**Canard pusher training aeroplane, radio-controlled**

**Who and why**
- We run flying courses and build and repair our aircraft in our own workshop.
- Pupils need a canard pusher: a model aeroplane with a small foreplane at the nose and the engine at the tail.
- Deliver it with radio and fuel tank fitted and the engine bay empty. We fit the engines.

**Volume and price**
- 50 a year.
- Middle price. Damaged parts must be replaceable from our own workshop.

**Size and mass**
- Span 1.5 m, within 2%.
- Ready to fly with fuel: 4.2 kg at most.
- For transport, no piece larger than 1.7 x 0.75 x 0.45 m.

**Engine (ours)**
- .46-size glow engine, 0.62 kg with mount, propeller and spinner.
- Bay at least 100 mm long and 60 mm wide. The mount's foot is 42 mm wide.
- 280 mm propeller, at least 50 mm clear of the ground.
- 250 ml of fuel (0.22 kg). Methanol and exhaust oil must not harm the structure.

**Flying**
- Full control at 30 m/s; stall below 15 m/s.
- 6 g pull-ups; 3 g landings on mown grass.
- Balance must be adjustable at the field when an engine is changed.

**Radio**
- 4.8 V supply, to suit our chargers.
- Two hours of flying per charge; charging without opening the aircraft.
- Throttle closes if the signal is lost.

**Handling**
- Comes apart for transport with hand tools in five minutes.
- Radio gear reachable without taking the aircraft apart.

---

**What the brief turns into**

I place everything by y, forward from the wing's trailing edge, and z, up from the wing's chord line. At the limit of 4.2 kg:

- A 6 g pull-up is 4.2 x 9.81 x 6 = 247 N. Half acts on each wing panel, about 0.31 m out, so the root sees 38 N m.
- A 3 g landing is 124 N, or 62 N on each main wheel.
- Wing and foreplane have about 0.46 m² together. At a lift coefficient of 0.8 the stall comes at √(2 x 41.2 / (1.225 x 0.46 x 0.8)) = 13.5 m/s.

**Choices that shape the aeroplane**

| Question | Option | Result |
|---|---|---|
| Yaw stability | One central fin | Twice the area of a 272 mm fin, in the same shape, makes it 385 mm high. The tail deck already stands 283 mm above the ground, so 668 mm breaks the 450 mm limit |
| | **Two fins at half span** | 724 mm apart, well clear of the propeller |
| Wing | Two plug-in panels | A separable joint must carry 38 N m |
| | **One piece** | 1.51 m fits the 1.7 m space |
| Balance | Move the battery forward | The 112 g pack would have to go 2.3 m further forward |
| | **Lead in the nose** | About 0.5 kg, adjustable |
| Control links | Equal arms | At 30 m/s ailerons and elevators ask about 0.13 and 0.18 N m of servos rated at 0.1 |
| | **Long horns** | Under the rating |

**A wing that carries its load through a tube**

The spar has spruce caps of 8 x 3 mm, 44.7 mm apart between centres at the root, with a 1.5 mm cedar web. Alone they would see 38 N m / 44.7 mm / 24 mm² = 35 MPa, close to what spruce bears in compression. They are also cut at the centre line. A carbon tube of 14 x 12 mm therefore crosses the joint: 38 N m / 124 mm³ = 310 MPa. It ends at rib 7, where the moment has dropped to about 9 N m and the caps see 12 MPa.

The section is made of flats joined by gentle bends, so each 0.6 mm plywood skin wraps from one flat sheet.

The wing sits under the fuselage, so lift presses it into its seat. Two dowels hold the front and two M6 nylon bolts the rear. A hard plywood seat takes the bolts' pull, so the foam seal is squeezed only from 1.5 to 1 mm.

**A fuselage that jigs itself**

Each side is 1 mm cedar on 0.8 mm plywood. Slots in the plywood place the formers and main shelves, and the cedar covers the slots. The 6 mm firewall has a 10 mm hole for the fuel lines and a small one for the throttle cable; the rest is left for the owner's mount. The bay is 115 mm long and 66 mm wide. Corner blocks narrow it to 48 mm at the firewall, still enough for the mount's foot.

**Balance**

With an empty bay the airframe balances near y 345. I want y 336 with a full tank. The engine sits about 380 mm behind that point and the tank 209 mm, which asks for about 0.5 kg of lead some 530 mm ahead of it. An M5 bolt in the nose takes discs up to 0.63 kg, and the nose block over them comes off by one screw. Burning the fuel moves the balance about 14 mm forward, the safe direction.

**Control forces**

The standard servo is rated at 0.1 N m. I estimate the air's moments at 35 m/s, beyond the brief, at full throw of 20°.

| Axis | Needed | Gearing at full throw | At the servo |
|---|---|---|---|
| Aileron, each | 0.18 N m | 1.87 | 0.096 N m |
| Elevators, joined | 0.24 N m | 2.77 | 0.087 N m |
| Nose steering | 12.8 N x 0.8 x 6 mm = 0.06 N m | 1 | 0.06 N m |

The arms are 17 mm to a 28 mm horn for the ailerons, and 13 to 27 mm for the elevators. One wire joiner, with its horn brazed on, turns both elevators. The throttle's micro servo moves its cable 2 x 17 x sin 37.5° = 20.7 mm.

**Legs for grass**

The main legs are 4 mm spring wire with one coil. Each lies in a grooved beech block as a torsion bar, with the wheel 46 mm behind it. Fore and aft, the vertical load bends the wire above the coil with 62 N x 46 mm / 6.3 mm³ = 450 MPa. With wheel drag and the wheel's sideways offset I estimate 800 MPa, against a yield near 1,450. Plywood doublers on three ribs take the torque into spar and skins.

The main wheels stand at y 182. This lets the nose rise about 16° before the propeller touches, but it leaves (336 − 182) / (680 − 182) = 31% of the weight on the nose wheel.

**Materials and processes at 50 a year**

Nothing here justifies moulds for whole shells. Laser files and simple bending forms also let the workshop cut one spare.

| Pieces | Material | Process | What it asks of the shape |
|---|---|---|---|
| Fuselage sides | cedar and plywood | laser, bent | gentle bends in plan only |
| Formers, shelves, firewall | plywood | laser | flat, with tabs |
| Wing ribs | cedar; rib 7 plywood | laser | flat, with open notches |
| Wing and foreplane skins | plywood, 0.6 mm | laser, bent hot | bends along straight lines |
| Spar caps | spruce | sawn | constant section |
| Decks, top hatch, nose block, tips, leading edges | cedar | routed | hollows open to one side |
| Ailerons, elevators | cedar; aileron skins plywood | sawn, routed, drilled | straight taper |
| Fins | plywood | laser, edges routed | 4 mm frame, 0.4 mm skins |
| Gear blocks and anchors | beech | sawn, grooved, drilled | straight grooves and holes |
| Legs | spring steel | wire bending | one bend radius |
| Canopy | PETG | drawn hot over a form | drafted flanks |

Servos, receiver, battery, tank, wheels, hinges, clevises and carbon tube are bought.

**Wires and fuel**

A four-cell pack in the nose feeds the receiver through a fuse and a belly switch. Switched off, the pack is connected to a charging socket beside the switch. Each aileron lead unplugs at its servo hatch and again at the wing saddle. The tank lies just ahead of the firewall, and a rubber grommet closes the hole round both lines. Left bare, the spruce corner blocks and the cut edges of the sides' plywood round the bay would soak up methanol and oil. A fuel-proof coat of epoxy therefore covers them, the firewall, the bay floor, the cheeks and the deck over the engine. It is brushed on once the deck is glued down, and costs a few grams at the tail.

**Building and servicing**

1. Stand formers and shelves in one side and close them with the other.
2. Fit belly, nose leg, servos, receiver, tank and battery, then the foreplane and decks, and coat the engine bay.
3. Thread the inner ribs on the tube, add the outer ribs, spars and edges, then sheet the wing and fit tips, fins, ailerons and legs.
4. Plug in the ailerons, swing the wing onto its dowels and bolt it.

One top screw and two side screws release the hatch over the radio. Four release the battery hatch.

**Check against the brief**

| Target | Verdict |
|---|---|
| Span 1.5 m ± 2% | Met: 1.506 m |
| 4.2 kg ready to fly | Met on estimate: 3.5 kg on my 2.12 kg airframe budget; 3.7 kg if the airframe comes out at the 2.4 kg I now expect. To be weighed |
| Transport size | Met: wing 1.51 x 0.44 x 0.38 m, fuselage 1.02 x 0.63 x 0.35 m |
| Engine bay, mount's foot | Met: 115 x 66 mm; 48 mm at the firewall |
| Propeller clearance 50 mm | Met standing level: 81 mm with the shaft at z 50. It shrinks as the nose lifts, to less than 50 mm past about 6° and to nothing at about 16°. Whether the 50 mm must hold there too is still to be asked of the owner; if so, the legs must be longer |
| 250 ml of fuel | Not shown yet: 50 x 118 x 46 mm inside is 271 ml. The rounded edges take off 11, and clunk, tubes and the air over the vent about 7, which leaves 253. A tank 8 mm shorter would hold 242 even without its fittings. The 3 ml to spare hang on that estimate. Usable volume to be measured before release; if it falls short, the tank must be longer and its front stop must move |
| Fuel resistance | To be tested; the fuel-proof coat covers the whole engine bay. The paint outside isn't specified as fuel-proof yet, and must be |
| Control at 30 m/s | To be tested; worked within the servo rating |
| Stall below 15 m/s | To be tested; 13.5 m/s worked |
| 6 g and 3 g | To be tested by proof load and drop |
| Balance set at the field | Met on the 2.12 kg budget: about 0.5 kg is needed, and the bolt takes up to 0.63 kg of discs, which are added with the engine. For a 2.4 kg airframe the lead has to be worked out again |
| 4.8 V, two hours | Met on estimate: 2.0 Ah / 0.6 A = 3.3 h |
| Charging while closed | Met |
| Throttle closes on signal loss | To be tested with the engine |
| Wing off in five minutes | Two bolts and two plugs; to be timed |
| Radio reachable | Met for the fuselage radio by the top hatch; aileron servos have their own hatches |
| Workshop repair | Met for the wooden parts: no large moulds |
| Middle price | Not costed |

One trade-off remains: half a kilogram of lead is dead weight. Two of the open points stand out. The loaded nose wheel should lift only near 18 m/s, well above the stall, so take-offs will be long. The owner hasn't yet told us the length of his strip; if it is too short, the main wheels must move forward, at the cost of propeller clearance. And the plywood and cedar airframe is likely to exceed its own budget by 0.3 kg. The first one must be weighed and balanced, and lightened if it asks for more lead than the bolt takes.

design.py (build123d, millimetres) builds the pieces and their assembly, and ends with product, the parts list, where each made piece names the folder of its shop programs. Its other words: bodies: what moves as one, the first standing still; joins: how the copies of a body hold; joints: a tree, each at 0 in the pose drawn; holds_by: the pair that keeps a setting, or hand, or load; stops: copies that meet at the end of a range; loops: pins that close a linkage; rolls: how it runs on the floor; cables: drawn only; order: each copy with the way it comes from, and how far; show: about six seconds of the product at work; along: threaded on before the wire is fixed; in_place: wound, tied or threaded where it sits; yearly: how many are made in a year; spec: the ratings, loads, sizes and flows of such a product; turn: leaves its place by turning; drives: what moves each axis; tools: tool points with their payload. Part 1 of 4:

FILE: design.py
"""Canard pusher: a radio-controlled model aeroplane of 1.5 m span, with its radio and tank in and its engine bay empty.

Sizes stand in the airframe's own frame: x to the right wing, y forward from the wing's trailing edge, z up from the wing's root chord.
"""
import math
from functools import cache

from build123d import *


GLUE = 0.05  # glue line
MIN_Z = (Align.CENTER, Align.CENTER, Align.MIN)
MAX_Z = (Align.CENTER, Align.CENTER, Align.MAX)
MIN_X = (Align.MIN, Align.CENTER, Align.CENTER)

# ---- Wing. A panel's frame has x along its span
DIHEDRAL = 1
WING_CHORD = 346  # leading edge on the centre line
WING_APEX = 1290  # where the taper would run out
WING_SECTION = ((-10, 0), (150, 20), (214, 24.5), (266, 24.5), (307, 20.4), (332, 14.2))  # upper half of a symmetric 14% section
WING_RADII = (500, 300, 180, 40)  # the skin is bent over these at the section's corners
WING_TAIL = -1  # fixed trailing edge
WING_END = 712  # where the tip block begins
WING_TIP = ((0, -13, 149.5, 1), (8, -7, 148, 0.97), (16, 8, 146, 0.9), (24, 26, 143, 0.78), (31, 46, 138, 0.62), (36.5, 67, 130, 0.43), (40, 87, 120, 0.22), (41, 98, 112, 0.08))  # out, rear, front, thickness
TIP_HOLLOW = (76, 134, 10, 22)  # slot in the tip block's root face: rear, front, width and depth
SKIN = 0.6
THIN_PLY = 0.4
BANDAGE_W, BANDAGE_T, BANDAGE_Y, FORE_BANDAGE_Y = 50, 0.2, (112, 300), (20, 90)  # glass tape over the centre joints
EDGE_FLUTE = (15.875, (112, 7), (690, 1.8))  # hollow in the leading edge's back: diameter, and place and depth of each end
RIBS = ((40, 2), (95, 2), (149, 2), (202, 2), (255, 2), (310, 2), (362, 2), (442, 2), (509, 2), (576, 2), (643, 2), (711, 2))  # station and thickness
GEAR_RIBS, FIN_RIB = (3, 4, 5), 7
RIB_DOUBLER_T, RIB_DOUBLER_REACH, RIB_DOUBLER_FACES = 3, (9, 14), (1, 1, -1)  # plywood on the gear ribs: how far it reaches behind the spar and ahead of the block, and on which face
CENTRE_RIB = 4
RIB_RIM = 4.5  # left round a rib's windows
SPAR_Y, SPAR_W, SPAR_T, WEB_T = 236, 8, 3, 1.5  # main spar at the root, its caps and web
REAR_CAP_Y, REAR_CAP_W, REAR_CAP_T = 43, 6, 2
TAIL_STRIP = (WING_TAIL, 12)  # wedge that closes the trailing edge
TUBE_D, TUBE_WALL, TUBE_L, TUBE_Y, TUBE_Z = 14, 1, 725, 150, 3  # carbon joiner
BOLT_X, BOLT_Y, BOLT_D, BOLT_L, BOLT_HEAD_Z = 17, 52, 6, 35, -12.5  # nylon wing bolts
BOLT_BLOCK, BOLT_PLATE, BOLT_HOLE = 26, (64, 28, 6), 6.6
BOLT_SEAT = (56, 24, 6)  # hard stop on top of the wing, which takes the bolts' pull off the saddle
DOWEL_X, DOWEL_D, DOWEL_L, DOWEL_TIP, DOWEL_PLATE_Y = 20, 6, 40, 354, 317  # wing dowels
LEAD_EXIT, LEAD_HOLE, LEAD_Y = (31, 205), 10, 72  # where the aileron leads leave the top skin and cross the ribs

# ---- Ailerons, fins
AILERON_Y, AILERON_X, AILERON_CHORD = 39, (366, 711), 54
AILERON_NOSE, AILERON_TAIL = 2.6, 2.8  # depth of the bevel, thickness at the trailing edge
AILERON_HINGES = (400, 496, 592, 688)
AILERON_WINDOW = (39, 42, 3.3, 6)  # two between each pair of hinges: width, length, corner, and the wood between them
HINGE_GAP, HINGE_SPAR = 0.4, 8  # gap ahead of a hinge line, and the spar that takes the hinges
HINGE_D, HINGE_L, HINGE_HOLE = 2.5, 11, 2.6  # pinned nylon hinge points
THROW, STEER, THROTTLE = 20, 25, 37.5  # degrees each way
FIN_X, FIN_CORE, FIN_EDGE = RIBS[FIN_RIB - 1][0], 4, 1.5
FIN_T = FIN_CORE + 2 * THIN_PLY
FIN_RIM, FIN_POSTS, FIN_POST_W = 6, (-34, 10, 54, 98), 4  # its frame
FIN_OUTLINE = ((211, -4, 4), (-41, 205, 8), (-82, 205, 9), (-82, -67, 6), (-45, -67, 60))  # y, z, corner radius
FIN_TOES = (181, 143)  # where it ends on top of the wing and under it

# ---- Foreplane. Its frame has the hinge line on x
FORE_Y, FORE_Z = 740, 68
FORE_INCIDENCE = 1.5  # it flies level at 21 m/s with the elevators neutral, and wants +6 to -3 degrees of them from 13 to 35 m/s
FORE_CHORD, FORE_APEX, FORE_END = 111, 1674, 284
FORE_SECTION, FORE_RADII = ((-80, 0), (52, 6.6), (78, 6.6), (99, 4.4)), (440, 150)
FORE_TIP = ((0, -24, 78.6, 1), (7, -12, 77.8, 0.97), (14, 0, 76.4, 0.9), (20, 10, 74, 0.77), (25, 20, 70, 0.6), (29, 30, 63, 0.38), (31.5, 42, 53, 0.12))
FORE_RIBS, FORE_RIB_T, FORE_SPAR_Y, FORE_SPAR_T = (44, 104, 164, 224, 283), 2, 50, 3
FORE_ROOT = 32  # its leading edges begin beside the fuselage
FORE_NOTCH = (FORE_RIBS[0] + FORE_RIB_T / 2, 5.5)  # room for the elevator joiner
ELEVATOR_X, ELEVATOR_RAKE, ELEVATOR_CHORDS = (48, 298), 41, (60, 44)
ELEVATOR_NOSE, ELEVATOR_TAIL = 1.8, 2.6
ELEVATOR_HINGES = (90, 175, 260)
JOINER_D, JOINER_X, JOINER_LEG, JOINER_ANGLE = 3.2, 40, 34, 35
JOINER_FLAT = (0.4, 2.1)  # depth and width of the notch that places and clocks the horn
FORE_SADDLE, FORE_SADDLE_T = (750, 830), 4  # strips that the foreplane is glued down on
OUTER_HORN_AT, OUTER_HORN, OUTER_HORN_SCREWS, OUTER_HORN_REACH = (80, -11), (17, 13, 10), 11, 20

# ---- Fuselage
TAIL_Y, NOSE_Y, NOSE_TIP = -95, 843, (923, 62)
PLAN, PLAN_RADII = ((38, TAIL_Y), (38, 31), (47.4, 410), (31.5, NOSE_Y)), (400, 2500)  # half width at y
SHOULDER = ((-7, 94), (328, 126), (700, 112), (NOSE_Y, 86))  # top of the sides, at each seam of the deck
DECK_TAIL, HATCH_REAR, HATCH_FRONT = (y for y, z in SHOULDER[:3])
CROWN = ((DECK_TAIL, 111.5), (435, 145.5), (NOSE_Y, 105))  # top of the deck: tail, highest point, nose
DECK_EDGE, DECK_WALL, DECK_RIM = 5, 2, 4  # shoulder radius; wall and rim of the hollow
DECK_LIP = 10  # thickness of the deck where it overhangs the engine bay
HATCH_GAPS = (2, 0.8)  # behind and ahead of the hatch
HATCH_SCREW_Y, HATCH_SEAT, HATCH_SCREW_L, HATCH_SCREW_HOLES = 684, 17, 30, (4.5, 9.5)
LOCK_Y, LOCK_DROP, LOCK_SCREW = 412, 9, (2.9, 19, 2.1, 3.1)  # a screw through each side holds the hatch's rear: diameter, length, pilot, clearance
HATCH_BRIDGE, LOCK_BLOCK = (9, 16), (16, 12, 6)  # what those screws go into, and the packing that they pass
DECK_SCREWS, DECK_SCREW_SEAT, DECK_GAP = ((724, (-28, 28), 5.5), (834, (0,), 16.5)), 5, 0.4  # the front deck is a cover: y, x and height of each seat
DECK_RAIL_W = 11
CANOPY_SEAT, CANOPY_T = 16, 1
CANOPY = ((0, 335, 500, 25.5), (8, 345, 497, 24.6), (16, 357, 492, 23), (24, 372, 484, 20), (31, 388, 472, 15.3), (36, 404, 458, 9.7), (38.4, 419, 445, 4.6), (39, 428, 436, 1.5))  # height, rear, front, half width
CANOPY_FRAME, CANOPY_DRAFT, CANOPY_HOOP_Y = (8, 0.5), 1.5, 412  # spine and hoop: width and height, and the draft of their flanks
NOSE_CURVE = (1.7, 0.68)  # powers of its ogive, along and across
NOSE_POCKET, NOSE_BORES = (51, 60, 20, 20), ((50.8, 28), (42.8, 43), (20, 52))  # its hollow: width, height, corner and depth, then diameters and depths
SPIGOT_T, SPIGOT_PLAY, NOSE_SCREW = 9, 0.25, (2.5, 16, 1.7, 2.7, 5)  # the nose block slides on a spigot: its screw's diameter, length, pilot, clearance and head
BALLAST_BOLT, BALLAST_HOLE = (5, 50, 8, 3.5), 5.3  # M5: length, across flats, head. It takes six lead discs of 50 x 3 and five of 42 x 3, 630 g in all
BELLY = ((347, -16), (NOSE_Y, 26))  # underside
CHEEK = ((DECK_TAIL, 94), (TAIL_Y, 66), (-86, 29), (-16, 4))
SIDE_T, DOUBLER_T, CHEEK_T, FILLER_T, BELLY_T, SILL_T = 1, 0.8, 3, 4, 1.5, 2
WALL = SIDE_T + GLUE + DOUBLER_T  # each side is laminated with plywood from end to end
TAB, TAB_PLAY = 12, 0.2  # formers and shelves stand in slots of the doublers
FIREWALL_Y, FIREWALL_T, FIREWALL_HOLE = 20, 6, (56, 10)  # the hole's height and diameter
FLOOR_Y, FLOOR_Z, FLOOR_T, CORNER = -16, 6.5, 2, 9
TANK_FORMER, WING_FORMER, RADIO_FORMER, GEAR_FORMER, NOSE_FORMER = (240, 3), (BELLY[0][0], 4), (520, 3), (HATCH_FRONT, 3), (NOSE_Y - 3, 3)  # rear face, thickness
FORMER_RIM, LONGERON = 8, 5
SADDLE_TAPE, SADDLE_TAPE_FREE = 1, 1.5  # the wing squeezes its foam seal by a third
FILLER_Y, FILLER_H = (FIREWALL_Y + FIREWALL_T + 2 * GLUE, 300), 12
HOLD_W, HOLD_Z, HOLD_T, HOLD_TAB = 28, 13, 12, (34, 56)  # plate that the wing bolts go into, and its tenons
NUT_PLATE = (24, 9)  # and the one for the hatch screw
WING_INSERT = dict(m=BOLT_D, pitch=1, length=13, d=12, core=8.5, lead=3.5, pilot=9, rise=1.2, flange=14, socket=4)  # threaded inserts as sold
HATCH_INSERT = dict(m=4, pitch=0.7, length=8, d=8, core=5.8, lead=2.5, pilot=6, rise=1.2, flange=10, socket=3)
BATTERY_HATCH_Y, HATCH_RAILS, RAIL_W, RAIL_T, RAIL_SCREW_X = 705, (711, 832.5), 14, 6, 20

# ---- Undercarriage
WHEEL_D, TYRE_W, HUB_D, HUB_W = 76, 29, 36, 26
TRACK, AXLE_Y, AXLE_Z = 448, 182, -133
WIRE_D, WIRE_HOLE, WIRE_BEND, COIL_PITCH = 4, 4.1, 8, 4.6
AXLE_END = 25  # beyond the wheel's middle
GEAR_X, GEAR_Y, GEAR_Z, GEAR_TILT, GEAR_BLOCK = 202, 228, -20.9, 1.6, (110, 22, 10)  # grooved block
STUB_X, ANCHOR, STRAP_X, STRAP_SCREWS = -39.25, (18, 18, 14), (-18, 22), 13  # along the block
MAIN_COIL_Z = -33
STEER_Y, TRAIL, NOSE_LEG_TOP = 686, 6, 77  # the nose leg stands it level, so that full elevator lifts the nose at 18 m/s
NOSE_CRANK, NOSE_COIL_Z, NOSE_COILS, NOSE_JOG = (24, 2, -24), -34, 2, (14, 30)  # the coils lie ahead of the axle and spring it: how far, and between which heights
BEARING, BEARING_LUG, BEARING_SCREWS, BEARING_HOLE = (26, 40, 4), (10, 8, 5), (18, 30), 3.4  # nose leg's block, its lugs and its bolts
COLLAR_D, COLLAR_L, COLLAR_EDGE, ARM_HUB = 10.5, 5, 0.3, (11, 7)
LEG_FLAT = (0.4, 6)  # depth and length of the flat for the steering arm's set screw

# ---- Radio, links, tank
ARM_R, ARM_HOLE_PITCH, PIN_D, PIN_HOLE, METAL_T = 17, 4, 2, 2.1, 1.9
AILERON_HORN_R, ELEVATOR_HORN_R, ELEVATOR_ARM_R = 28, 27, ARM_R - ARM_HOLE_PITCH  # long horns gear the flight servos down
ROD_D, ROD_WIRE, ROD_THREAD, CLEVIS_L, CLEVIS_W, CLEVIS_GAP, ROD_IN = 2, 1.8, 10, 16, 5, 2.3, 10  # M2, rolled on wire of its pitch diameter
CLIP = (1.5, 4, 0.4)  # DIN 6799 on each clevis pin: groove, outside, thickness
HORN_X, HORN_TAB, HORN_FLOOR, HORN_SLOT, HORN_T = 380, (-7, -26), 3, 2.4, 2  # aileron horn: station, its tab's ends, the wood over it, its pocket's width and its own
SERVO_HATCH, SERVO_HATCH_AT, SERVO_HATCH_TILT = (74, 66, 2), (402, 111, -14.1), 4.7
SERVO_RAIL, SERVO_HATCH_SCREWS = (11.5, 66, 6), (62, 52)
SERVO_BLOCK, BLOCK_TAB, GROMMET_D, GROMMET_T = (9, 9, 20), (5, 1.9), 6.5, 1
SERVO_AIR, ARM_SLOT = 1, (28, 9, 2)  # round a lying servo's case; the hatch's slot for arm and clevis: length, width, and offset
EYELET = (3.2, 5.8, 0.3)  # sleeve, flange and its thickness
SERVO_PLATE, SERVO_PLATE_SCREWS, SERVO_PLATE_X, BATTEN_W = (34, 64, 2), (24, 52), -1, 12  # the elevator servo lifts out on it
PILOT, CLEAR = 1.6, 2.4  # holes for 2.2 tapping screws; the 9 g servo's 2.0 screws take the same pilot
TRAY_Z, TRAY_T, TRAY_END = 44, 3, 672  # top of the servo tray and radio shelf
BEARER = (8, 5, 6)  # under an upright servo's ears: behind its screws, beside its case, and thickness
ELEVATOR_SERVO, STEER_SERVO_Y, THROTTLE_SERVO_Y = (-20, 555), 622, 385
RECEIVER, RECEIVER_Y, PLUG, PLUG_PITCH, SOCKET_DEPTH = (24, 46, 13), 478, (7.8, 2.5, 14), 2.54, 8
SOCKET, SOCKET_PLAY = (10.4, 4, 2 * SOCKET_DEPTH), 0.1  # on the extension leads and the switch's two leads
AILERON_SOCKET, BATTERY_SOCKET, WING_SOCKET = (24.6, -13), (17, 36), (20, 28)  # x and y on the servo hatch; x and z in gear former and wing former
CHARGE_Y, CHARGE_BLOCK = 400, (20, 14, 4)  # charging socket in the belly
SWITCH, SWITCH_Y, SWITCH_SCREWS, SWITCH_TRAVEL = (10, 20, 11), 440, 27, 4
BATTERY, BATTERY_Y, BATTERY_SHELF_Z = (51, 57, 15), 793, 54  # four AA cells side by side, lying across
BATTERY_STOP = (20, 10, 14)
TANK, TANK_Y, TANK_SHELF_Z, TANK_NECK = (52, 120, 48), 127, 81, (24, 8)  # 260 ml inside, of which clunk, tubes and trapped air take about 7
TANK_STOPS, TANK_STOP_H = ((TANK_Y - TANK[1] / 2 - 2.5, 2), (TANK_Y + TANK[1] / 2 + 0.5, 2)), 26  # half formers at its ends
TANK_STRAPS, TANK_TUBE_X, FUEL_D = (-30, 30), 5, 4.8
TANK_TUBE, VENT = (3.2, 2.4, 28), ((0, 0, 14), (0, 0, -22), (0, -21.3, -36))  # outside, bore and length; the vent rises to the tank's roof
FUEL_GROMMET = (20, 2)  # inside the firewall
SHELF_T, PAD_T, BAND_W, BAND_T = 2, 3, 12, 1  # shelves, foam pads and hook-and-loop straps
THROTTLE_CABLE = (ARM_R, 90, 2)  # x, z and diameter where it crosses formers and firewall
THROTTLE_GUIDE = (3, 2.2, 14)  # brass tubes that anchor its sheath in wing former and firewall: outside, bore and length
CONNECTOR_D, CONNECTOR_H, CONNECTOR_HOLE_Z = 5, 7, 2.5  # screw-lock connector that holds its core on the servo's arm, and the height of its cross hole

# Standard servo and 9 g servo as sold: case, over the ears, ear holes, case above and below the ears, axis from the end, collar, spline, screw, arm
SERVO = dict(length=40.4, width=20, ears=54.5, ear_width=18, ear=2.5, holes=(49.5, 10), hole=4.4, up=10, down=26.7, axis=10.1, boss=(13, 1.6), gear=10, spline=(5.9, 3.8), teeth=25, screw=3, arm=2)
MICRO = dict(length=22.8, width=12.2, ears=32.3, ear_width=12.2, ear=2.5, holes=(27.8, 0), hole=2, up=6.8, down=15.9, axis=6.1, boss=(11.6, 4), gear=5.6, spline=(4.8, 3), teeth=21, screw=2, arm=1.5)
ARM_WEB = 1.2  # what the screw holds of a servo arm
LEAD_D, LEAD_Z = 1.3, 4  # one core of a servo's ribbon, and its height above the case's floor


# ======================================================================== Lines and frames
def along(points, y):
    """Height at y of the broken line through points."""
    (y0, z0), (y1, z1) = next(((a, b) for a, b in zip(points, points[1:]) if y <= b[0]), points[-2:])
    return z0 + (z1 - z0) * (y - y0) / (y1 - y0)


def slope_frame(a, b):
    """The plane that rises from a to b, each (y, z), with its origin at a."""
    return Pos(0, *a) * Rot(math.degrees(math.atan2(b[1] - a[1], b[0] - a[0])), 0, 0)


def on_slope(frame, y):
    """How far along a sloping frame the station y lies."""
    return (y - frame.position.Y) / Plane(frame).y_dir.Y


def point(frame, x=0, y=0, z=0):
    return (frame * Pos(x, y, z)).position


def way(frame, x=0, y=0, z=0):
    return point(frame, x, y, z) - frame.position


def opposite(frame, even="z"):
    """The place on the left for a piece at frame on the right; even is the axis along which the piece is symmetric."""
    plane = Plane(frame)
    flip = lambda v, sign=1: Vector(-v.X, v.Y, v.Z) * sign
    return Plane(flip(plane.origin), flip(plane.x_dir, -1 if even == "x" else 1), flip(plane.z_dir, -1 if even == "z" else 1)).location


def both(*frames, even="z"):
    return [*frames, *(opposite(frame, even) for frame in frames)]


def cut_of(solid, frame):
    """The section of a solid in a plane, laid flat."""
    plane = Plane(frame) if isinstance(frame, Location) else frame
    face = plane.to_local_coords((solid & Face.make_rect(4000, 4000, plane)).faces()[0])
    return face if face.normal_at().Z > 0 else -face


def patch(x0, y0, x1, y1, radius=0):
    """A rectangle from corner to corner."""
    with BuildSketch() as sketch:
        with Locations(((x0 + x1) / 2, (y0 + y1) / 2)):
            Rectangle(abs(x1 - x0), abs(y1 - y0))
        if radius:
            fillet(sketch.vertices(), radius)
    return sketch.sketch


def figure(*corners):
    """A polygon through corners (x, y) or (x, y, radius)."""
    area = sum(a[0] * b[1] - b[0] * a[1] for a, b in zip(corners, corners[1:] + corners[:1]))
    with BuildSketch() as sketch:
        Polygon(*[c[:2] for c in (corners if area > 0 else corners[::-1])], align=None)
        for x, y, *radius in corners:
            if radius:
                fillet(sketch.vertices().sort_by_distance((x, y, 0))[0], radius[0])
    return sketch.sketch


def stick(length, width, height):
    with BuildPart() as part:
        Box(length, width, height, align=MIN_X)
    return part.part


def mirrored(right):
    with BuildPart() as part:
        add(right)
        mirror(about=Plane.YZ, mode=Mode.REPLACE)
    return part.part


class Panel:
    """A straight-tapered surface of symmetric section. Its skin is flats joined by gentle bends, so that it wraps from one sheet."""

    def __init__(self, section, radii, chord, apex, end):
        self.section, self.radii, self.chord, self.apex, self.end = section, radii, chord, apex, end
        self.tail, self.front = section[0][0], section[-1][0]

    def at(self, x, y, z=0):
        """The point (y, z) of the root section, carried out to the station x."""
        size = 1 - x / self.apex
        return Vector(x, self.tail + (y - self.tail) * size, z * size)

    def half(self, x, y):
        """Half the thickness."""
        return along([tuple(self.at(x, *corner))[1:] for corner in self.section], y)

    def ruling(self, y, z=0):
        return (self.at(self.end, y, z) - self.at(0, y, z)).normalized()

    def flats(self, side=1, inset=0):
        """The planes of the upper (1) or lower (-1) skin from tail to nose, facing out."""
        planes = []
        for (y0, z0), (y1, z1) in zip(self.section, self.section[1:]):
            line = self.ruling(y0, side * z0)
            normal = line.cross(Vector(0, y1 - y0, side * (z1 - z0))).normalized() * side
            planes.append(Plane(Vector(0, y0, side * z0) - normal * inset, line, normal))
        return planes

    def nose_plane(self, inset=0):
        """The back of the leading edge strip, facing forward."""
        line = self.ruling(self.front)
        return Plane((0, self.front, 0), line, Vector(0, 0, 1).cross(line)).offset(-inset)

    def cut(self, x, inset=0):
        """The section at station x behind the leading edge strip, inset from the outside."""
        flats = self.flats(1, inset)
        height = lambda flat, y: flat.origin.Z - (flat.z_dir.X * (x - flat.origin.X) + flat.z_dir.Y * (y - flat.origin.Y)) / flat.z_dir.Z
        last, front = Vector(self.tail - inset / flats[0].z_dir.Y, 0), self.at(x, self.front).Y - GLUE
        with BuildSketch() as sketch:
            with BuildLine():
                for corner, radius, a, b in zip(self.section[1:], self.radii, flats, flats[1:]):
                    line, centre = self.ruling(*corner), Vector(0, *corner) - (a.z_dir + b.z_dir) * (radius / (1 + a.z_dir.dot(b.z_dir)))
                    rim = [centre + normal * (radius - inset) for normal in (a.z_dir, (a.z_dir + b.z_dir).normalized(), b.z_dir)]
                    arc = [Vector(*tuple(p + line * ((x - p.X) / line.X))[1:]) for p in rim]
                    Line(last, arc[0])
                    ThreePointArc(*arc)
                    last = arc[-1]
                Line(last, (front, height(flats[-1], front)))
                mirror(about=Plane.XZ)
                Line((front, height(flats[-1], front)), (front, -height(flats[-1], front)))
            make_face()
        return sketch.face() if sketch.face().normal_at().Z > 0 else -sketch.face()

    @cache
    def solid(self, inset=0):
        with BuildPart() as part:
            loft([Plane.YZ.offset(x) * self.cut(x, inset) for x in (-5, self.end + 1)], ruled=True)
        return part.part

    def skin(self, side, outline):
        """The upper or lower sheeting within an outline in plan."""
        with BuildPart() as part:
            add(self.solid())
            add(self.solid(SKIN), mode=Mode.SUBTRACT)
            extrude(outline, amount=self.chord, dir=(0, 0, side), mode=Mode.INTERSECT)
        return part.part

    def nose(self, x, side):
        """Control points of the nose's curve at x, from the skin's edge to the chord line."""
        (y0, z0), (y1, z1) = self.section[-2:]
        reach = 0.55 * (self.chord - y1)
        return [self.at(x, y, side * z) for y, z in ((y1, z1), (y1 + reach, z1 + reach * (z1 - z0) / (y1 - y0)), (self.chord, 0.5 * z1), (self.chord, 0))]

    def bandage(self, frame, side, rear, front):
        """Tape laid over the upper or lower joint of the panel at frame and its mirror image."""
        with BuildPart() as half:
            add(self.solid(-GLUE - BANDAGE_T))
            add(self.solid(-GLUE), mode=Mode.SUBTRACT)
            extrude(patch(-3, rear, BANDAGE_W / 2, front), amount=self.chord, dir=(0, 0, side), mode=Mode.INTERSECT)
        with BuildPart() as part:
            add(frame * half.part)
            split(bisect_by=Plane.YZ)
            mirror(about=Plane.YZ)
        return part.part

    def leading_edge(self, start):
        """The strip, lying on its back."""
        back, ends = self.nose_plane(), []
        for x in (start, self.end):
            upper, lower = ([back.to_local_coords(p) for p in self.nose(x, side)] for side in (1, -1))
            with BuildLine() as outline:
                Bezier(*upper)
                Bezier(*lower[::-1])
                Line(lower[0], upper[0])
            ends.append(Face(outline.wire()))
        with BuildPart() as part:
            loft(ends, ruled=True)
        return part.part

    def tip(self, rows, thinnest):
        """The tip block: the end section, shortened and thinned row by row."""
        rear, front = rows[0][1:3]
        corners = [self.at(self.end, *corner) for corner in self.section[1:]]
        stations = [rear + (corners[0].Y - rear) * f for f in (0, 0.25, 0.5, 0.75)] + [(a.Y + b.Y) / 2 for a, b in zip(corners, corners[1:])]
        nose = Edge.make_bezier(*self.nose(self.end, 1))
        upper = [(y, max(self.half(self.end, y), thinnest)) for y in stations] + [tuple(nose @ t)[1:] for t in (0, 0.35, 0.7)]
        round_it = [*upper, (front, 0), *((y, -z) for y, z in upper[::-1])]
        steps = [0]
        for a, b in zip(round_it, round_it[1:]):
            steps.append(steps[-1] + math.dist(a, b))
        with BuildPart() as part:
            for out, y0, y1, thick in rows:
                with BuildSketch(Plane.YZ.offset(out)):
                    points = [Vector(y0 + (y - rear) * (y1 - y0) / (front - rear), z * thick) for y, z in round_it]
                    add(Face(Wire([Edge.make_spline(points, parameters=steps), Edge.make_line(points[-1], points[0])])))
            loft()
        return part.part


WING = Panel(WING_SECTION, WING_RADII, WING_CHORD, WING_APEX, WING_END)
FORE = Panel(FORE_SECTION, FORE_RADII, FORE_CHORD, FORE_APEX, FORE_END)
PANEL = Rot(0, -DIHEDRAL, 0)  # the right wing panel
FOREPLANE = Pos(0, FORE_Y, FORE_Z) * Rot(FORE_INCIDENCE, 0, 0)
ACROSS = Plane.YZ.location  # a flat piece that stands fore and aft
UPRIGHT = Plane.XZ.location  # a flat piece that stands across
GEAR = PANEL * Pos(GEAR_X, GEAR_Y, GEAR_Z) * Rot(0, -GEAR_TILT, 0)  # middle of the gear block's underside
SERVO_BAY = PANEL * Pos(*SERVO_HATCH_AT) * Rot(-SERVO_HATCH_TILT, 0, 0)  # outer face of the servo hatch
AILERON = PANEL * Pos(0, AILERON_Y, 0)
REAR_DECK, HATCH, FRONT_DECK = (slope_frame(a, b) for a, b in zip(SHOULDER, SHOULDER[1:]))
UNDERSIDE = slope_frame(*BELLY)
NOSE_AXLE = Vector(0, STEER_Y - TRAIL, AXLE_Z)
STANDING = Pos(0, 0, WHEEL_D / 2 - AXLE_Z)  # from the airframe's frame to the floor's


def half_width(y):
    """Half the fuselage's width outside."""
    line = [(y, x) for x, y in PLAN]
    width = along(line, y)
    for a, b, c, radius in zip(line, line[1:], line[2:], PLAN_RADII):
        turn = (c[1] - b[1]) / (c[0] - b[0]) - (b[1] - a[1]) / (b[0] - a[0])
        width += math.copysign(max(radius * abs(turn) / 2 - abs(y - b[0]), 0) ** 2 / (2 * radius), turn)
    return width


def crown(y):
    (top_y, top_z), (end_y, end_z) = CROWN[1], CROWN[0 if y < CROWN[1][0] else 2]
    return top_z - (top_z - end_z) * ((y - top_y) / (end_y - top_y)) ** 2


def side_radii(inset=0):
    """Of the side's two bends, the first hollow and the second round."""
    return [radius + turn * inset for radius, turn in zip(PLAN_RADII, (1, -1))]


@cache
def plan_prism(inset=0):
    """The fuselage in plan, inset from the outside, as a tall block."""
    right = [(PLAN[0][0] - inset, TAIL_Y), *((x - inset, y, radius) for (x, y), radius in zip(PLAN[1:3], side_radii(inset))), (PLAN[3][0] - inset, NOSE_Y)]
    with BuildPart() as part:
        extrude(figure(*right, *((-x, *rest) for x, *rest in right[::-1])), amount=200, both=True)
    return part.part


def side_frame(y, inset):
    """The plane of the right side's flat part at y, inset from the outside; in it x runs forward from y = 0, and y up."""
    a, b = next((a, b) for a, b in zip(PLAN, PLAN[1:]) if y <= b[1])
    ahead = Vector(b[0] - a[0], b[1] - a[1]).normalized()
    return Plane((a[0] - inset - a[1] * ahead.X / ahead.Y, 0, 0), ahead, ahead.cross(Vector(0, 0, 1))).location


def side_flats(inset=0):
    """The planes of the right side from tail to nose, inset from its outer face."""
    return [Plane(side_frame(y + 1, 0)).shift_origin((x, y, 0)).offset(-inset) for x, y in PLAN[:-1]]


def saddle_cut(inset):
    """The wing's section under the fuselage side, with its nose, inset from the wing's skin."""
    x = RIBS[0][0]
    nose = [(p.Y - inset * ahead, p.Z - inset * up) for p, (ahead, up) in zip(WING.nose(x, 1), ((0, 1), (0.6, 1), (1, 0.6), (1, 0)))]
    with BuildSketch() as sketch:
        add(WING.cut(x, inset))
        with BuildLine():
            Bezier(*nose)
            Polyline(nose[-1], (nose[-1][0], -40), (WING_TAIL + inset, -40), (WING_TAIL + inset, 0), (nose[0][0] - 5, 0), nose[0])
        make_face()
        add(patch(WING_TAIL + inset, -40, WING_CHORD, 40), mode=Mode.INTERSECT)
    return sketch.sketch.moved(Pos(0, point(PANEL, x).Z))


def foreplane_seat(clearance):
    """The foreplane's section at the fuselage side and the joiner's bearing, and the gap above them that a filler closes."""
    section = FORE.cut(half_width(NOSE_Y) - WALL - FORE_SADDLE_T, -clearance)
    front, bore = section.bounding_box().max.X + clearance, JOINER_D / 2 + 0.4
    with BuildSketch() as seat:
        add(section)
        add(patch(FORE_NOTCH[1] - clearance, -20, front, 20), mode=Mode.INTERSECT)
        Circle(bore)
    place = Pos(FORE_Y, FORE_Z) * Rot(0, 0, FORE_INCIDENCE)
    return seat.sketch.moved(place), lambda inset: patch(-2 * bore + inset, inset, front - 2 * GLUE - inset, 100).moved(place)


@cache
def side_profile():
    with BuildSketch() as sketch:
        floor = [(y, along(BELLY, y) + BELLY_T + GLUE) for y in (NOSE_Y, WING_CHORD - 20)]
        add(figure(*CHEEK[::-1], *SHOULDER[1:], *floor, (WING_CHORD - 20, 0), (WING_TAIL, 0), (WING_TAIL - 2, 3)))
        add(saddle_cut(-SADDLE_TAPE), mode=Mode.SUBTRACT)
    return sketch.sketch


# ======================================================================== Wing
def spar_frame(side):
    """The middle of the upper or lower spar cap's root end."""
    flat = WING.flats(side, SKIN + GLUE + SPAR_T / 2)[2]
    return Plane(flat.origin + Vector(0, SPAR_Y - WING_SECTION[2][0], 0), WING.ruling(SPAR_Y, side * WING_SECTION[2][1]), flat.z_dir * side).location


SPAR_SWEEP = math.atan((SPAR_Y - WING.tail) / WING_APEX)
SPAR_CAP_ENDS = (0.5, WING_END / math.cos(SPAR_SWEEP) - 0.3)
TAIL_SLOPE = math.degrees(math.atan2(WING_SECTION[1][1], WING_SECTION[1][0] - WING.tail))
WEB = Pos(0, SPAR_Y, 0) * Rot(0, 0, -math.degrees(SPAR_SWEEP)) * UPRIGHT


def rib_face(number, side):
    """Station of a rib's inboard (-1) or outboard (1) face."""
    x, thick = RIBS[number - 1]
    return x + side * thick / 2


def under_cap(x):
    return WING.at(x, SPAR_Y, WING_SECTION[2][1]).Z - SKIN - SPAR_T - 2 * GLUE


def rear_cap_frame(side):
    return Pos(rib_face(1, -1), REAR_CAP_Y, side * WING.half(0, REAR_CAP_Y)) * Rot(side * TAIL_SLOPE, 0, 0) * Pos(0, 0, -side * (SKIN + GLUE + REAR_CAP_T / 2))


def spar_notches(x, thick):
    y, width = WING.at(x, SPAR_Y).Y, SPAR_W / math.cos(SPAR_SWEEP) + thick * math.tan(SPAR_SWEEP) + 3 * GLUE
    return [patch(y - width / 2, side * under_cap(x + thick / 2), y + width / 2, side * 40) for side in (1, -1)]


def web_slot(x, thick):
    """The web drops in from above."""
    y, width = WING.at(x, SPAR_Y).Y, WEB_T / math.cos(SPAR_SWEEP) + thick * math.tan(SPAR_SWEEP) + 2 * GLUE
    return patch(y - width / 2, -GLUE, y + width / 2, 40)


def gear_notch(x, thick):
    top = GEAR_Z + GEAR_BLOCK[2] + (x + thick / 2 - GEAR_X) * math.tan(math.radians(GEAR_TILT)) + GLUE
    return patch(GEAR_Y - GEAR_BLOCK[1] / 2 - GLUE, -40, GEAR_Y + GEAR_BLOCK[1] / 2 + GLUE, top)


def rib_window(x, rear, front):
    ends = [(y, WING.half(x, y) - SKIN - RIB_RIM) for y in (rear, front)]
    radius = min(0.8 * ends[0][1], 0.8 * ends[1][1], 5)
    return figure(*((y, z, radius) for y, z in ends), *((y, -z, radius) for y, z in ends[::-1]))


def rib(number):
    x, thick = RIBS[number - 1]
    spar, nose = WING.at(x, SPAR_Y).Y, WING.at(x, WING.front).Y
    inner = number <= FIN_RIB
    rear = TAIL_STRIP[1] if inner else AILERON_Y + HINGE_GAP + HINGE_SPAR
    with BuildPart() as part:
        with BuildSketch():
            add(WING.cut(x + thick / 2, SKIN + GLUE))
            add(patch(-20, -40, rear + GLUE, 40), mode=Mode.SUBTRACT)
            add(spar_notches(x, thick), mode=Mode.SUBTRACT)
            if number < len(RIBS):
                add(web_slot(x, thick), mode=Mode.SUBTRACT)
            if inner:
                with Locations((TUBE_Y, TUBE_Z - point(PANEL, x).Z)):
                    Circle(TUBE_D / 2 + 0.1, mode=Mode.SUBTRACT)
                for side in (1, -1):
                    with Locations(Location(tuple(rear_cap_frame(side).position)[1:], side * TAIL_SLOPE)):
                        Rectangle(REAR_CAP_W + 2 * GLUE, REAR_CAP_T + 2 * GLUE, mode=Mode.SUBTRACT)
            if number in GEAR_RIBS:
                add(gear_notch(x, thick), mode=Mode.SUBTRACT)
            if number == FIN_RIB:
                with Locations((LEAD_Y, 0)):
                    SlotOverall(14, 9, mode=Mode.SUBTRACT)
            elif number not in (FIN_RIB + 1, len(RIBS)):
                add(rib_window(x, LEAD_Y - 8, min(TUBE_Y - TUBE_D, spar - 12)), mode=Mode.SUBTRACT)
            if number <= GEAR_RIBS[1]:
                add(rib_window(x, TUBE_Y + TUBE_D, spar - 12), mode=Mode.SUBTRACT)
            if number not in (*GEAR_RIBS, len(RIBS)):
                add(rib_window(x, spar + 12, nose - 10), mode=Mode.SUBTRACT)
        extrude(amount=thick / 2, both=True)
    return part.part


def make_rib_1():
    return rib(1)


def make_rib_2():
    return rib(2)


def make_rib_3():
    return rib(3)


def make_rib_4():
    return rib(4)


def make_rib_5():
    return rib(5)


def make_rib_6():
    return rib(6)


def make_rib_7():
    return rib(7)


def make_rib_8():
    return rib(8)


def make_rib_9():
    return rib(9)


def make_rib_10():
    return rib(10)


def make_rib_11():
    return rib(11)


def make_rib_12():
    return rib(12)


RIB_DOUBLER_X = {number: rib_face(number, face) + face * (GLUE + RIB_DOUBLER_T / 2) for number, face in zip(GEAR_RIBS, RIB_DOUBLER_FACES)}


def rib_doubler(number):
    """It spans gear block and spar, and leads the leg's torque into the web, both spar caps and both skins."""
    x, (behind, ahead) = RIB_DOUBLER_X[number], RIB_DOUBLER_REACH
    with BuildPart() as part:
        with BuildSketch():
            add(WING.cut(x + RIB_DOUBLER_T / 2, SKIN + GLUE))
            add(patch(WING.at(x, SPAR_Y).Y - behind, -40, GEAR_Y + GEAR_BLOCK[1] / 2 + ahead, 40), mode=Mode.INTERSECT)
            add([*spar_notches(x, RIB_DOUBLER_T), web_slot(x, RIB_DOUBLER_T), gear_notch(x, RIB_DOUBLER_T)], mode=Mode.SUBTRACT)
        extrude(amount=RIB_DOUBLER_T / 2, both=True)
    return part.part


def make_rib_doubler_3():
    return rib_doubler(3)


def make_rib_doubler_4():
    return rib_doubler(4)


def make_rib_doubler_5():
    return rib_doubler(5)


def make_centre_rib():
    with BuildPart() as part:
        with BuildSketch():
            add(WING.cut(CENTRE_RIB / 2, SKIN + 2 * GLUE))
            add(patch(-20, -40, TAIL_STRIP[1] + GLUE, 40), mode=Mode.SUBTRACT)
            add(spar_notches(1, CENTRE_RIB), mode=Mode.SUBTRACT)
            with Locations((TUBE_Y, TUBE_Z)):
                Circle(TUBE_D / 2 + 0.1, mode=Mode.SUBTRACT)
            add(rib_window(0, LEAD_Y, TUBE_Y - TUBE_D), mode=Mode.SUBTRACT)
            add(rib_window(0, TUBE_Y + TUBE_D, SPAR_Y - 12), mode=Mode.SUBTRACT)
            add(rib_window(0, SPAR_Y + 12, DOWEL_PLATE_Y - 8), mode=Mode.SUBTRACT)
        extrude(amount=CENTRE_RIB / 2, both=True)
    return part.part


def make_spar_cap():
    ends, lean = SPAR_CAP_ENDS, SPAR_W / 2 * math.tan(SPAR_SWEEP)
    with BuildPart() as part:
        with BuildSketch():
            add(figure((ends[0] + lean, -SPAR_W / 2), (ends[1] + lean, -SPAR_W / 2), (ends[1] - lean, SPAR_W / 2), (ends[0] - lean, SPAR_W / 2)))
        extrude(amount=SPAR_T / 2, both=True)
    return part.part


def make_shear_web():
    """A comb between the spar caps that crosses each rib in a halving joint."""
    run = lambda x: x / math.cos(SPAR_SWEEP)
    ends = (CENTRE_RIB / 2 + 0.55, rib_face(len(RIBS), -1) - 0.2)
    with BuildPart() as part:
        with BuildSketch():
            add(figure(*((run(x), under_cap(x)) for x in ends), *((run(x), -under_cap(x)) for x in ends[::-1])))
            for x, thick in (*RIBS[:-1], *((x, RIB_DOUBLER_T) for x in RIB_DOUBLER_X.values())):
                with Locations((run(x), GLUE)):
                    Rectangle(run(thick) + WEB_T * math.tan(SPAR_SWEEP) + 2 * GLUE, 40, align=(Align.CENTER, Align.MAX), mode=Mode.SUBTRACT)
        extrude(amount=WEB_T / 2, both=True)
    return part.part


def make_rear_spar_cap():
    return stick(rib_face(FIN_RIB, 1) - rib_face(1, -1), REAR_CAP_W, REAR_CAP_T)


def wedge(panel, rear, front):
    """The section between the skins of a panel's flat rear part."""
    halves = [(y, panel.half(0, y) - SKIN - GLUE) for y in (rear, front)]
    return figure(*halves, *((y, -z) for y, z in halves[::-1]))


def between_skins(panel, start, end, rear, front, hinges=(), hinge_line=0):
    """A bevelled strip that fills the wedge from start to end, drilled for hinge points."""
    with BuildPart() as part:
        with BuildSketch(Plane.YZ.offset(start)):
            add(wedge(panel, rear, front))
        extrude(amount=end - start)
        for x in hinges:
            with Locations(Location((x, hinge_line, 0), (-90, 0, 0))):
                Cylinder(HINGE_HOLE / 2, HINGE_L + 1, align=MIN_Z, mode=Mode.SUBTRACT)
    return part.part


def make_trailing_strip():
    return between_skins(WING, 2 * GLUE, AILERON_X[0] - 1, *TAIL_STRIP)


def make_aileron_spar():
    return between_skins(WING, rib_face(FIN_RIB, 1) + GLUE, WING_END - GLUE, AILERON_Y + HINGE_GAP, AILERON_Y + HINGE_GAP + HINGE_SPAR, AILERON_HINGES, AILERON_Y)


def make_bolt_block():
    with BuildPart() as part:
        add(between_skins(WING, CENTRE_RIB / 2 + 0.2, rib_face(1, -1) - GLUE, BOLT_Y - BOLT_BLOCK / 2, BOLT_Y + BOLT_BLOCK / 2))
        with Locations((BOLT_X, BOLT_Y)):
            Cylinder(BOLT_HOLE / 2, 40, mode=Mode.SUBTRACT)
    return part.part


BOLT_PLATE_TOP, BOLT_SEAT_FOOT = (Plane(PANEL * WING.flats(side, -2 * GLUE)[0].location) for side in (-1, 1))


def bolt_pad(size, level, slope):
    """Flat at that level, and shaped to the slope of both panels on its other side."""
    with BuildPart() as part:
        with BuildSketch(Plane.XY.offset(level)):
            with Locations((0, BOLT_Y)):
                RectangleRounded(*size)
            with Locations((BOLT_X, BOLT_Y)):
                Circle(BOLT_HOLE / 2, mode=Mode.SUBTRACT)
        extrude(amount=-level)
        split(bisect_by=slope)
        split(bisect_by=Plane.YZ)
        mirror(about=Plane.YZ)
    return part.part


def make_bolt_plate():
    """Spreads the bolt heads' load under the wing."""
    return bolt_pad(BOLT_PLATE, BOLT_HEAD_Z, BOLT_PLATE_TOP)


def make_bolt_seat():
    """The bolts draw it against the hold-down plate, and that sets the saddle tape's squeeze."""
    return bolt_pad(BOLT_SEAT, HOLD_Z, BOLT_SEAT_FOOT)


def make_dowel_plate():
    half = WING.half(RIBS[0][0], DOWEL_PLATE_Y + 2) - SKIN - 0.3
    with BuildPart() as part:
        with BuildSketch():
            add(patch(CENTRE_RIB / 2 + 0.25, -half, rib_face(1, -1) - GLUE, half))
            with Locations((DOWEL_X, 0)):
                Circle(DOWEL_D / 2 + GLUE, mode=Mode.SUBTRACT)
        extrude(amount=1.5, both=True)
    return part.part


LEADING_EDGE_ROOT = 0.3  # the two strips meet on the centre line
DOWEL_PLACE = WING.nose_plane().location.inverse() * Location((DOWEL_X, WING.front, 0), (-90, 0, 0))


def edge_flute():
    """A round groove with round ends."""
    diameter, *ends = EDGE_FLUTE
    start, end = (Vector(x, 0, depth - diameter / 2) for x, depth in ends)
    with BuildPart() as part:
        with BuildSketch(Plane((start + end) / 2, end - start, (0, 1, 0))):
            SlotCenterToCenter((end - start).length, diameter)
            split(bisect_by=Plane.XZ)
        revolve(axis=Axis(start, end - start))
    return part.part


def make_leading_edge():
    with BuildPart() as part:
        add(WING.leading_edge(LEADING_EDGE_ROOT))
        add(edge_flute(), mode=Mode.SUBTRACT)
        with Locations(DOWEL_PLACE):
            Cylinder(DOWEL_D / 2 + GLUE, 40, mode=Mode.SUBTRACT)
    return part.part


def tip_hollow():
    rear, front, width, _ = TIP_HOLLOW
    with BuildSketch() as sketch:
        with Locations(((rear + front) / 2, 0)):
            SlotOverall(front - rear, width)
    return sketch.sketch


def make_wing_tip():
    with BuildPart() as part:
        add(WING.tip(WING_TIP, AILERON_TAIL / 2))
        extrude(Plane.YZ * tip_hollow(), amount=TIP_HOLLOW[3], mode=Mode.SUBTRACT)
    return part.part


def wing_skin(side, start=-10, end=WING_END - GLUE):
    """The two panels' skins butt on the centre rib, and the lower one has a seam under the fin."""
    root_edge = [(side * WING.half(0, y) * math.tan(math.radians(DIHEDRAL)) + 2 * GLUE, y) for y in (WING.front + 5, *(y for y, z in WING_SECTION[-2:0:-1]), WING_TAIL)]
    with BuildSketch() as plan:
        notch = AILERON_X[0] - 1 if side > 0 else FIN_X
        add(figure(*root_edge, (notch, WING_TAIL), (notch, AILERON_Y + HINGE_GAP), (WING_END, AILERON_Y + HINGE_GAP), (WING_END, WING.front + 5)))
        with Locations((BOLT_X, BOLT_Y)):
            Circle(BOLT_D / 2 + 0.5, mode=Mode.SUBTRACT)
        if side > 0:
            with Locations(LEAD_EXIT):
                Circle(LEAD_HOLE / 2, mode=Mode.SUBTRACT)
        else:
            with Locations((GEAR_X, GEAR_Y)):
                Rectangle(GEAR_BLOCK[0] + 0.6, GEAR_BLOCK[1] + 0.4, mode=Mode.SUBTRACT)
            (x, y, _), (width, length, _) = SERVO_HATCH_AT, SERVO_HATCH
            add(patch(FIN_X, y - length / 2 - 0.4, x + width / 2 + 0.3, y + length / 2 + 0.4), mode=Mode.SUBTRACT)
        add(patch(start, -20, end, WING_CHORD), mode=Mode.INTERSECT)
    return WING.skin(side, plan.sketch)


def make_right_top_skin():
    return wing_skin(1)


def make_left_top_skin():
    return mirrored(make_right_top_skin())


def make_right_inner_skin():
    return wing_skin(-1, end=FIN_X - GLUE)


def make_left_inner_skin():
    return mirrored(make_right_inner_skin())


def make_right_outer_skin():
    return wing_skin(-1, start=FIN_X + GLUE)


def make_left_outer_skin():
    return mirrored(make_right_outer_skin())


def make_top_bandage():
    return WING.bandage(PANEL, 1, *BANDAGE_Y)


def make_bottom_bandage():
    return WING.bandage(PANEL, -1, *BANDAGE_Y)


def fin_blank():
    """The fin before its edges are rounded and it is slotted."""
    return figure(*FIN_OUTLINE)


def fin_slot():
    with BuildSketch() as sketch:
        add(WING.cut(FIN_X - FIN_T / 2, -GLUE))
        add(patch(WING_TAIL - 2 * GLUE, -40, FIN_TOES[0], 40), mode=Mode.INTERSECT)
        add([patch(FIN_TOES[0], -40, 250, 40), patch(FIN_TOES[1], -40, 250, 0)])
    return sketch.sketch


def fin_windows():
    """Above and below a band round the wing, between upright posts."""
    band = [(y, WING.half(FIN_X, max(y, 0)) + FIN_RIM + 1) for y in (-100, 0, WING.at(FIN_X, WING_SECTION[1][0]).Y + 20, 250)]
    with BuildSketch() as sketch:
        add(offset(figure(*(corner[:2] for corner in FIN_OUTLINE)), -FIN_RIM, kind=Kind.INTERSECTION, mode=Mode.PRIVATE))
        add(figure(*band[:3], (250, band[2][1]), (250, -band[2][1]), *((y, -z) for y, z in band[2::-1])), mode=Mode.SUBTRACT)
        with Locations(*[(y, 0) for y in FIN_POSTS]):
            Rectangle(FIN_POST_W, 500, mode=Mode.SUBTRACT)
    return [face for face in sketch.faces() if face.area > 200]


def make_fin():
    with BuildPart() as part:
        extrude(fin_blank(), amount=FIN_CORE / 2, both=True)
        fillet(part.faces().filter_by(Axis.Z).edges(), FIN_EDGE)
        extrude(fin_slot(), amount=FIN_CORE, both=True, mode=Mode.SUBTRACT)
        extrude(fin_windows(), amount=FIN_CORE, both=True, mode=Mode.SUBTRACT)
    return part.part


def make_fin_skin():
    """It ends where the frame's rounded edge begins."""
    with BuildPart() as part:
        with BuildSketch():
            add(fin_blank())
            offset(amount=-FIN_EDGE)
            add(fin_slot(), mode=Mode.SUBTRACT)
        extrude(amount=THIN_PLY / 2, both=True)
    return part.part


def flap_section(thick, nose, chord, tail):
    """Control surface stock: a bevelled nose on the hinge line, and a taper to the trailing edge."""
    return [(0, 0), (-nose, thick / 2), (-chord, tail / 2), (-chord, -tail / 2), (-nose, -thick / 2)]


AILERON_SECTION = flap_section(2 * (WING.half(0, AILERON_Y - AILERON_NOSE) - THIN_PLY), AILERON_NOSE, AILERON_CHORD, AILERON_TAIL - 2 * THIN_PLY)  # between its skins
ELEVATOR_SECTION = flap_section(2 * FORE.half(0, -ELEVATOR_NOSE), ELEVATOR_NOSE, ELEVATOR_CHORDS[0], ELEVATOR_TAIL)
AILERON_TOP = slope_frame(AILERON_SECTION[2], AILERON_SECTION[1]) * Pos(0, AILERON_CHORD, 0)  # its upper face, over the hinge line
AILERON_UNDER = slope_frame(*AILERON_SECTION[3:]) * Pos(0, AILERON_CHORD, 0)
AILERON_WINDOWS = [((a + b + side * (AILERON_WINDOW[0] + AILERON_WINDOW[3])) / 2, -AILERON_CHORD / 2) for a, b in zip(AILERON_HINGES, AILERON_HINGES[1:]) for side in (-1, 1)]


def drilled(at, direction, diameter, depth):
    """What a twist drill removes, to the depth of its full diameter."""
    with BuildPart() as part:
        with Locations(Plane(at, z_dir=direction).location):
            Cylinder(diameter / 2, depth, align=MIN_Z)
            with Locations((0, 0, depth)):
                Cone(diameter / 2, 0, 0.3 * diameter, align=MIN_Z)
    return part.part

def make_right_aileron():
    with BuildPart() as part:
        with BuildSketch(Plane.YZ.offset(AILERON_X[0])):
            add(figure(*AILERON_SECTION))
        extrude(amount=AILERON_X[1] - AILERON_X[0])
        add([drilled((x, 0, 0), (0, -1, 0), HINGE_HOLE, HINGE_L + 0.5) for x in AILERON_HINGES], mode=Mode.SUBTRACT)
        with BuildSketch(Plane(AILERON_TOP).offset(-HORN_FLOOR)):
            with Locations((HORN_X, (HORN_TAB[0] + HORN_TAB[1]) / 2)):
                SlotCenterToCenter(HORN_TAB[0] - HORN_TAB[1], HORN_SLOT, rotation=90)
        extrude(amount=-10, mode=Mode.SUBTRACT)
        with BuildSketch(Plane(AILERON_TOP)):
            with Locations(*AILERON_WINDOWS):
                RectangleRounded(*AILERON_WINDOW[:3])
        extrude(amount=15, both=True, mode=Mode.SUBTRACT)
    return part.part


def make_left_aileron():
    return mirrored(make_right_aileron())


def aileron_skin(*openings):
    with BuildPart() as part:
        with BuildSketch():
            add(patch(AILERON_X[0], -AILERON_CHORD, AILERON_X[1], math.dist(*AILERON_SECTION[1:3]) - AILERON_CHORD))
            for opening in openings:
                add(opening, mode=Mode.SUBTRACT)
        extrude(amount=THIN_PLY / 2, both=True)
    return part.part


def make_aileron_top_skin():
    return aileron_skin()


def make_aileron_bottom_skin():
    return aileron_skin(patch(HORN_X - HORN_SLOT / 2, HORN_TAB[1] - 0.5, HORN_X + HORN_SLOT / 2, HORN_TAB[0] + 1.5))


def make_aileron_horn():
    """Its tab is glued into the aileron, and its eye hangs under the hinge line, square to the rod."""
    tab = [tuple(point(AILERON_TOP, 0, y, -HORN_FLOOR - GLUE))[1:] for y in HORN_TAB]
    front, rear = (y + 0.4 for y, z in tab)
    under = lambda y: (y, -along([AILERON_SECTION[2], AILERON_SECTION[1]], y) - THIN_PLY - GLUE)
    y, z = AILERON_EYE
    with BuildPart() as part:
        with BuildSketch():
            add(figure(*tab, under(rear), under(rear - 3), (rear - 3, -5.5), (-7, -11, 8), (y - 3.2, z - 3.2, 2.5), (y + 4.2, z - 3.2, 2.5), under(front + 3), under(front)))
            with Locations(AILERON_EYE):
                Circle(PIN_HOLE / 2, mode=Mode.SUBTRACT)
        extrude(amount=HORN_T / 2, both=True)
    return part.part


def make_servo_rail():
    """Glued along a rib of the servo bay; the hatch is screwed to it."""
    with BuildPart() as part:
        Box(*SERVO_RAIL)
        with Locations((RAIL_HOLE_X, 0)):
            with GridLocations(0, SERVO_HATCH_SCREWS[1], 1, 2):
                Cylinder(PILOT / 2, SERVO_RAIL[2], mode=Mode.SUBTRACT)
    return part.part


RAIL_X = SERVO_HATCH_AT[0] - rib_face(FIN_RIB, 1) - GLUE - SERVO_RAIL[0] / 2
RAIL_HOLE_X = SERVO_HATCH_SCREWS[0] / 2 - RAIL_X


BLOCK_PITCH = SERVO["length"] + 2 * SERVO_AIR + SERVO_BLOCK[0]
SERVO_LIFT = SERVO["width"] / 2 + SERVO_AIR  # a lying servo's axis over its floor


def block_mortises(arm_x):
    """For the tabs of both blocks of a lying servo whose arm is at arm_x."""
    x, half = arm_x + arm_height(SERVO) + GROMMET_T, (BLOCK_TAB[0] + TAB_PLAY) / 2
    return [patch(x - TAB_PLAY / 2, y - half, x + SERVO_BLOCK[1] + TAB_PLAY / 2, y + half) for y in (-BLOCK_PITCH / 2, BLOCK_PITCH / 2)]


def make_servo_hatch():
    with BuildPart() as part:
        with BuildSketch():
            RectangleRounded(*SERVO_HATCH[:2], 1)
            with GridLocations(*SERVO_HATCH_SCREWS, 2, 2):
                Circle(CLEAR / 2, mode=Mode.SUBTRACT)
            with Locations((HORN_X - SERVO_HATCH_AT[0], servo_middle(SERVO) + ARM_SLOT[2])):
                RectangleRounded(ARM_SLOT[1], ARM_SLOT[0], 2, mode=Mode.SUBTRACT)
            add(block_mortises(HORN_X - SERVO_HATCH_AT[0]), mode=Mode.SUBTRACT)
        extrude(amount=SERVO_HATCH[2] / 2, both=True)
    return part.part


def make_servo_block():
    """A servo that lies on its side is screwed to two of these, and touches only its grommets. It stands on y = 0, with the servo toward -x."""
    width, thick, height = SERVO_BLOCK
    with BuildPart() as part:
        with BuildSketch():
            add([patch(-width / 2, GLUE, width / 2, height), patch(-BLOCK_TAB[0] / 2, -BLOCK_TAB[1], BLOCK_TAB[0] / 2, GLUE)])
            with Locations(((SERVO["holes"][0] - BLOCK_PITCH) / 2, SERVO_LIFT)):
                with GridLocations(0, SERVO["holes"][1], 1, 2):
                    Circle(PILOT / 2, mode=Mode.SUBTRACT)
        extrude(amount=thick / 2, both=True)
    return part.part


# ======================================================================== Foreplane
def fore_rib(number):
    x = FORE_RIBS[number - 1]
    with BuildPart() as part:
        with BuildSketch():
            add(FORE.cut(x + FORE_RIB_T / 2, SKIN + GLUE))
            add(patch(-100, -20, (FORE_NOTCH[1] if number == 1 else HINGE_GAP + HINGE_SPAR) + GLUE, 20), mode=Mode.SUBTRACT)
            if number < len(FORE_RIBS):
                add(patch(FORE_SPAR_Y - FORE_SPAR_T / 2 - GLUE, -GLUE, FORE_SPAR_Y + FORE_SPAR_T / 2 + GLUE, 20), mode=Mode.SUBTRACT)
        extrude(amount=FORE_RIB_T / 2, both=True)
    return part.part


def make_foreplane_rib_1():
    return fore_rib(1)


def make_foreplane_rib_2():
    return fore_rib(2)


def make_foreplane_rib_3():
    return fore_rib(3)


def make_foreplane_rib_4():
    return fore_rib(4)


def make_foreplane_rib_5():
    return fore_rib(5)


def make_foreplane_centre_rib():
    with BuildPart() as part:
        with BuildSketch():
            add(FORE.cut(CENTRE_RIB / 2, SKIN + GLUE))
            add(patch(-100, -20, FORE_NOTCH[1] + HINGE_SPAR + GLUE, 20), mode=Mode.SUBTRACT)
            add(patch(FORE_SPAR_Y - FORE_SPAR_T / 2 - GLUE, -GLUE, FORE_SPAR_Y + FORE_SPAR_T / 2 + GLUE, 20), mode=Mode.SUBTRACT)
        extrude(amount=CENTRE_RIB / 2, both=True)
    return part.part


def make_foreplane_spar():
    """One piece from tip to tip, halved into the ribs."""
    end = FORE_RIBS[-1] - FORE_RIB_T / 2 - GLUE
    with BuildPart() as part:
        with BuildSketch():
            add(cut_of(FORE.solid(SKIN + GLUE), Plane.XZ.offset(FORE_SPAR_T / 2 - FORE_SPAR_Y)))
            add(patch(0, -20, end, 20), mode=Mode.INTERSECT)
            for x, thick in ((0, CENTRE_RIB), *((x, FORE_RIB_T) for x in FORE_RIBS[:-1])):
                add(patch(x - thick / 2 - GLUE, -20, x + thick / 2 + GLUE, GLUE), mode=Mode.SUBTRACT)
            mirror(about=Plane.YZ)
        extrude(amount=FORE_SPAR_T / 2, both=True)
    return part.part


def make_elevator_spar():
    return between_skins(FORE, FORE_NOTCH[0] + GLUE, FORE_END - GLUE, HINGE_GAP, HINGE_GAP + HINGE_SPAR, ELEVATOR_HINGES)


def make_foreplane_centre_spar():
    end = FORE_RIBS[0] - FORE_RIB_T / 2 - GLUE
    return between_skins(FORE, -end, end, FORE_NOTCH[1], FORE_NOTCH[1] + HINGE_SPAR)


def fore_skin(side):
    (notch_x, notch_y), end = FORE_NOTCH, FORE_END - GLUE
    return FORE.skin(side, figure((GLUE, notch_y), (notch_x, notch_y), (notch_x, HINGE_GAP), (end, HINGE_GAP), (end, FORE_CHORD), (GLUE, FORE_CHORD)))


def make_foreplane_skin_a():
    """Top right, and turned over, bottom left."""
    return fore_skin(1)


def make_foreplane_skin_b():
    """Bottom right, and turned over, top left."""
    return fore_skin(-1)


def make_foreplane_bandage():
    return FORE.bandage(Location(), 1, *FORE_BANDAGE_Y)


def make_foreplane_leading_edge():
    return FORE.leading_edge(FORE_ROOT)


def make_foreplane_tip():
    with BuildPart() as part:
        add(FORE.tip(FORE_TIP, ELEVATOR_TAIL / 2))
        split(bisect_by=Plane.XZ.offset(-HINGE_GAP), keep=Keep.BOTTOM)
    return part.part


JOINER_WAY = Vector(1, 0, 0).rotate(Axis.Z, -JOINER_ANGLE)
JOINER_PATH = [Vector(-JOINER_X - JOINER_WAY.X * JOINER_LEG, JOINER_WAY.Y * JOINER_LEG), Vector(-JOINER_X, 0), Vector(JOINER_X, 0), Vector(JOINER_X, 0) + JOINER_WAY * JOINER_LEG]
JOINER_BEND = 2 * JOINER_D
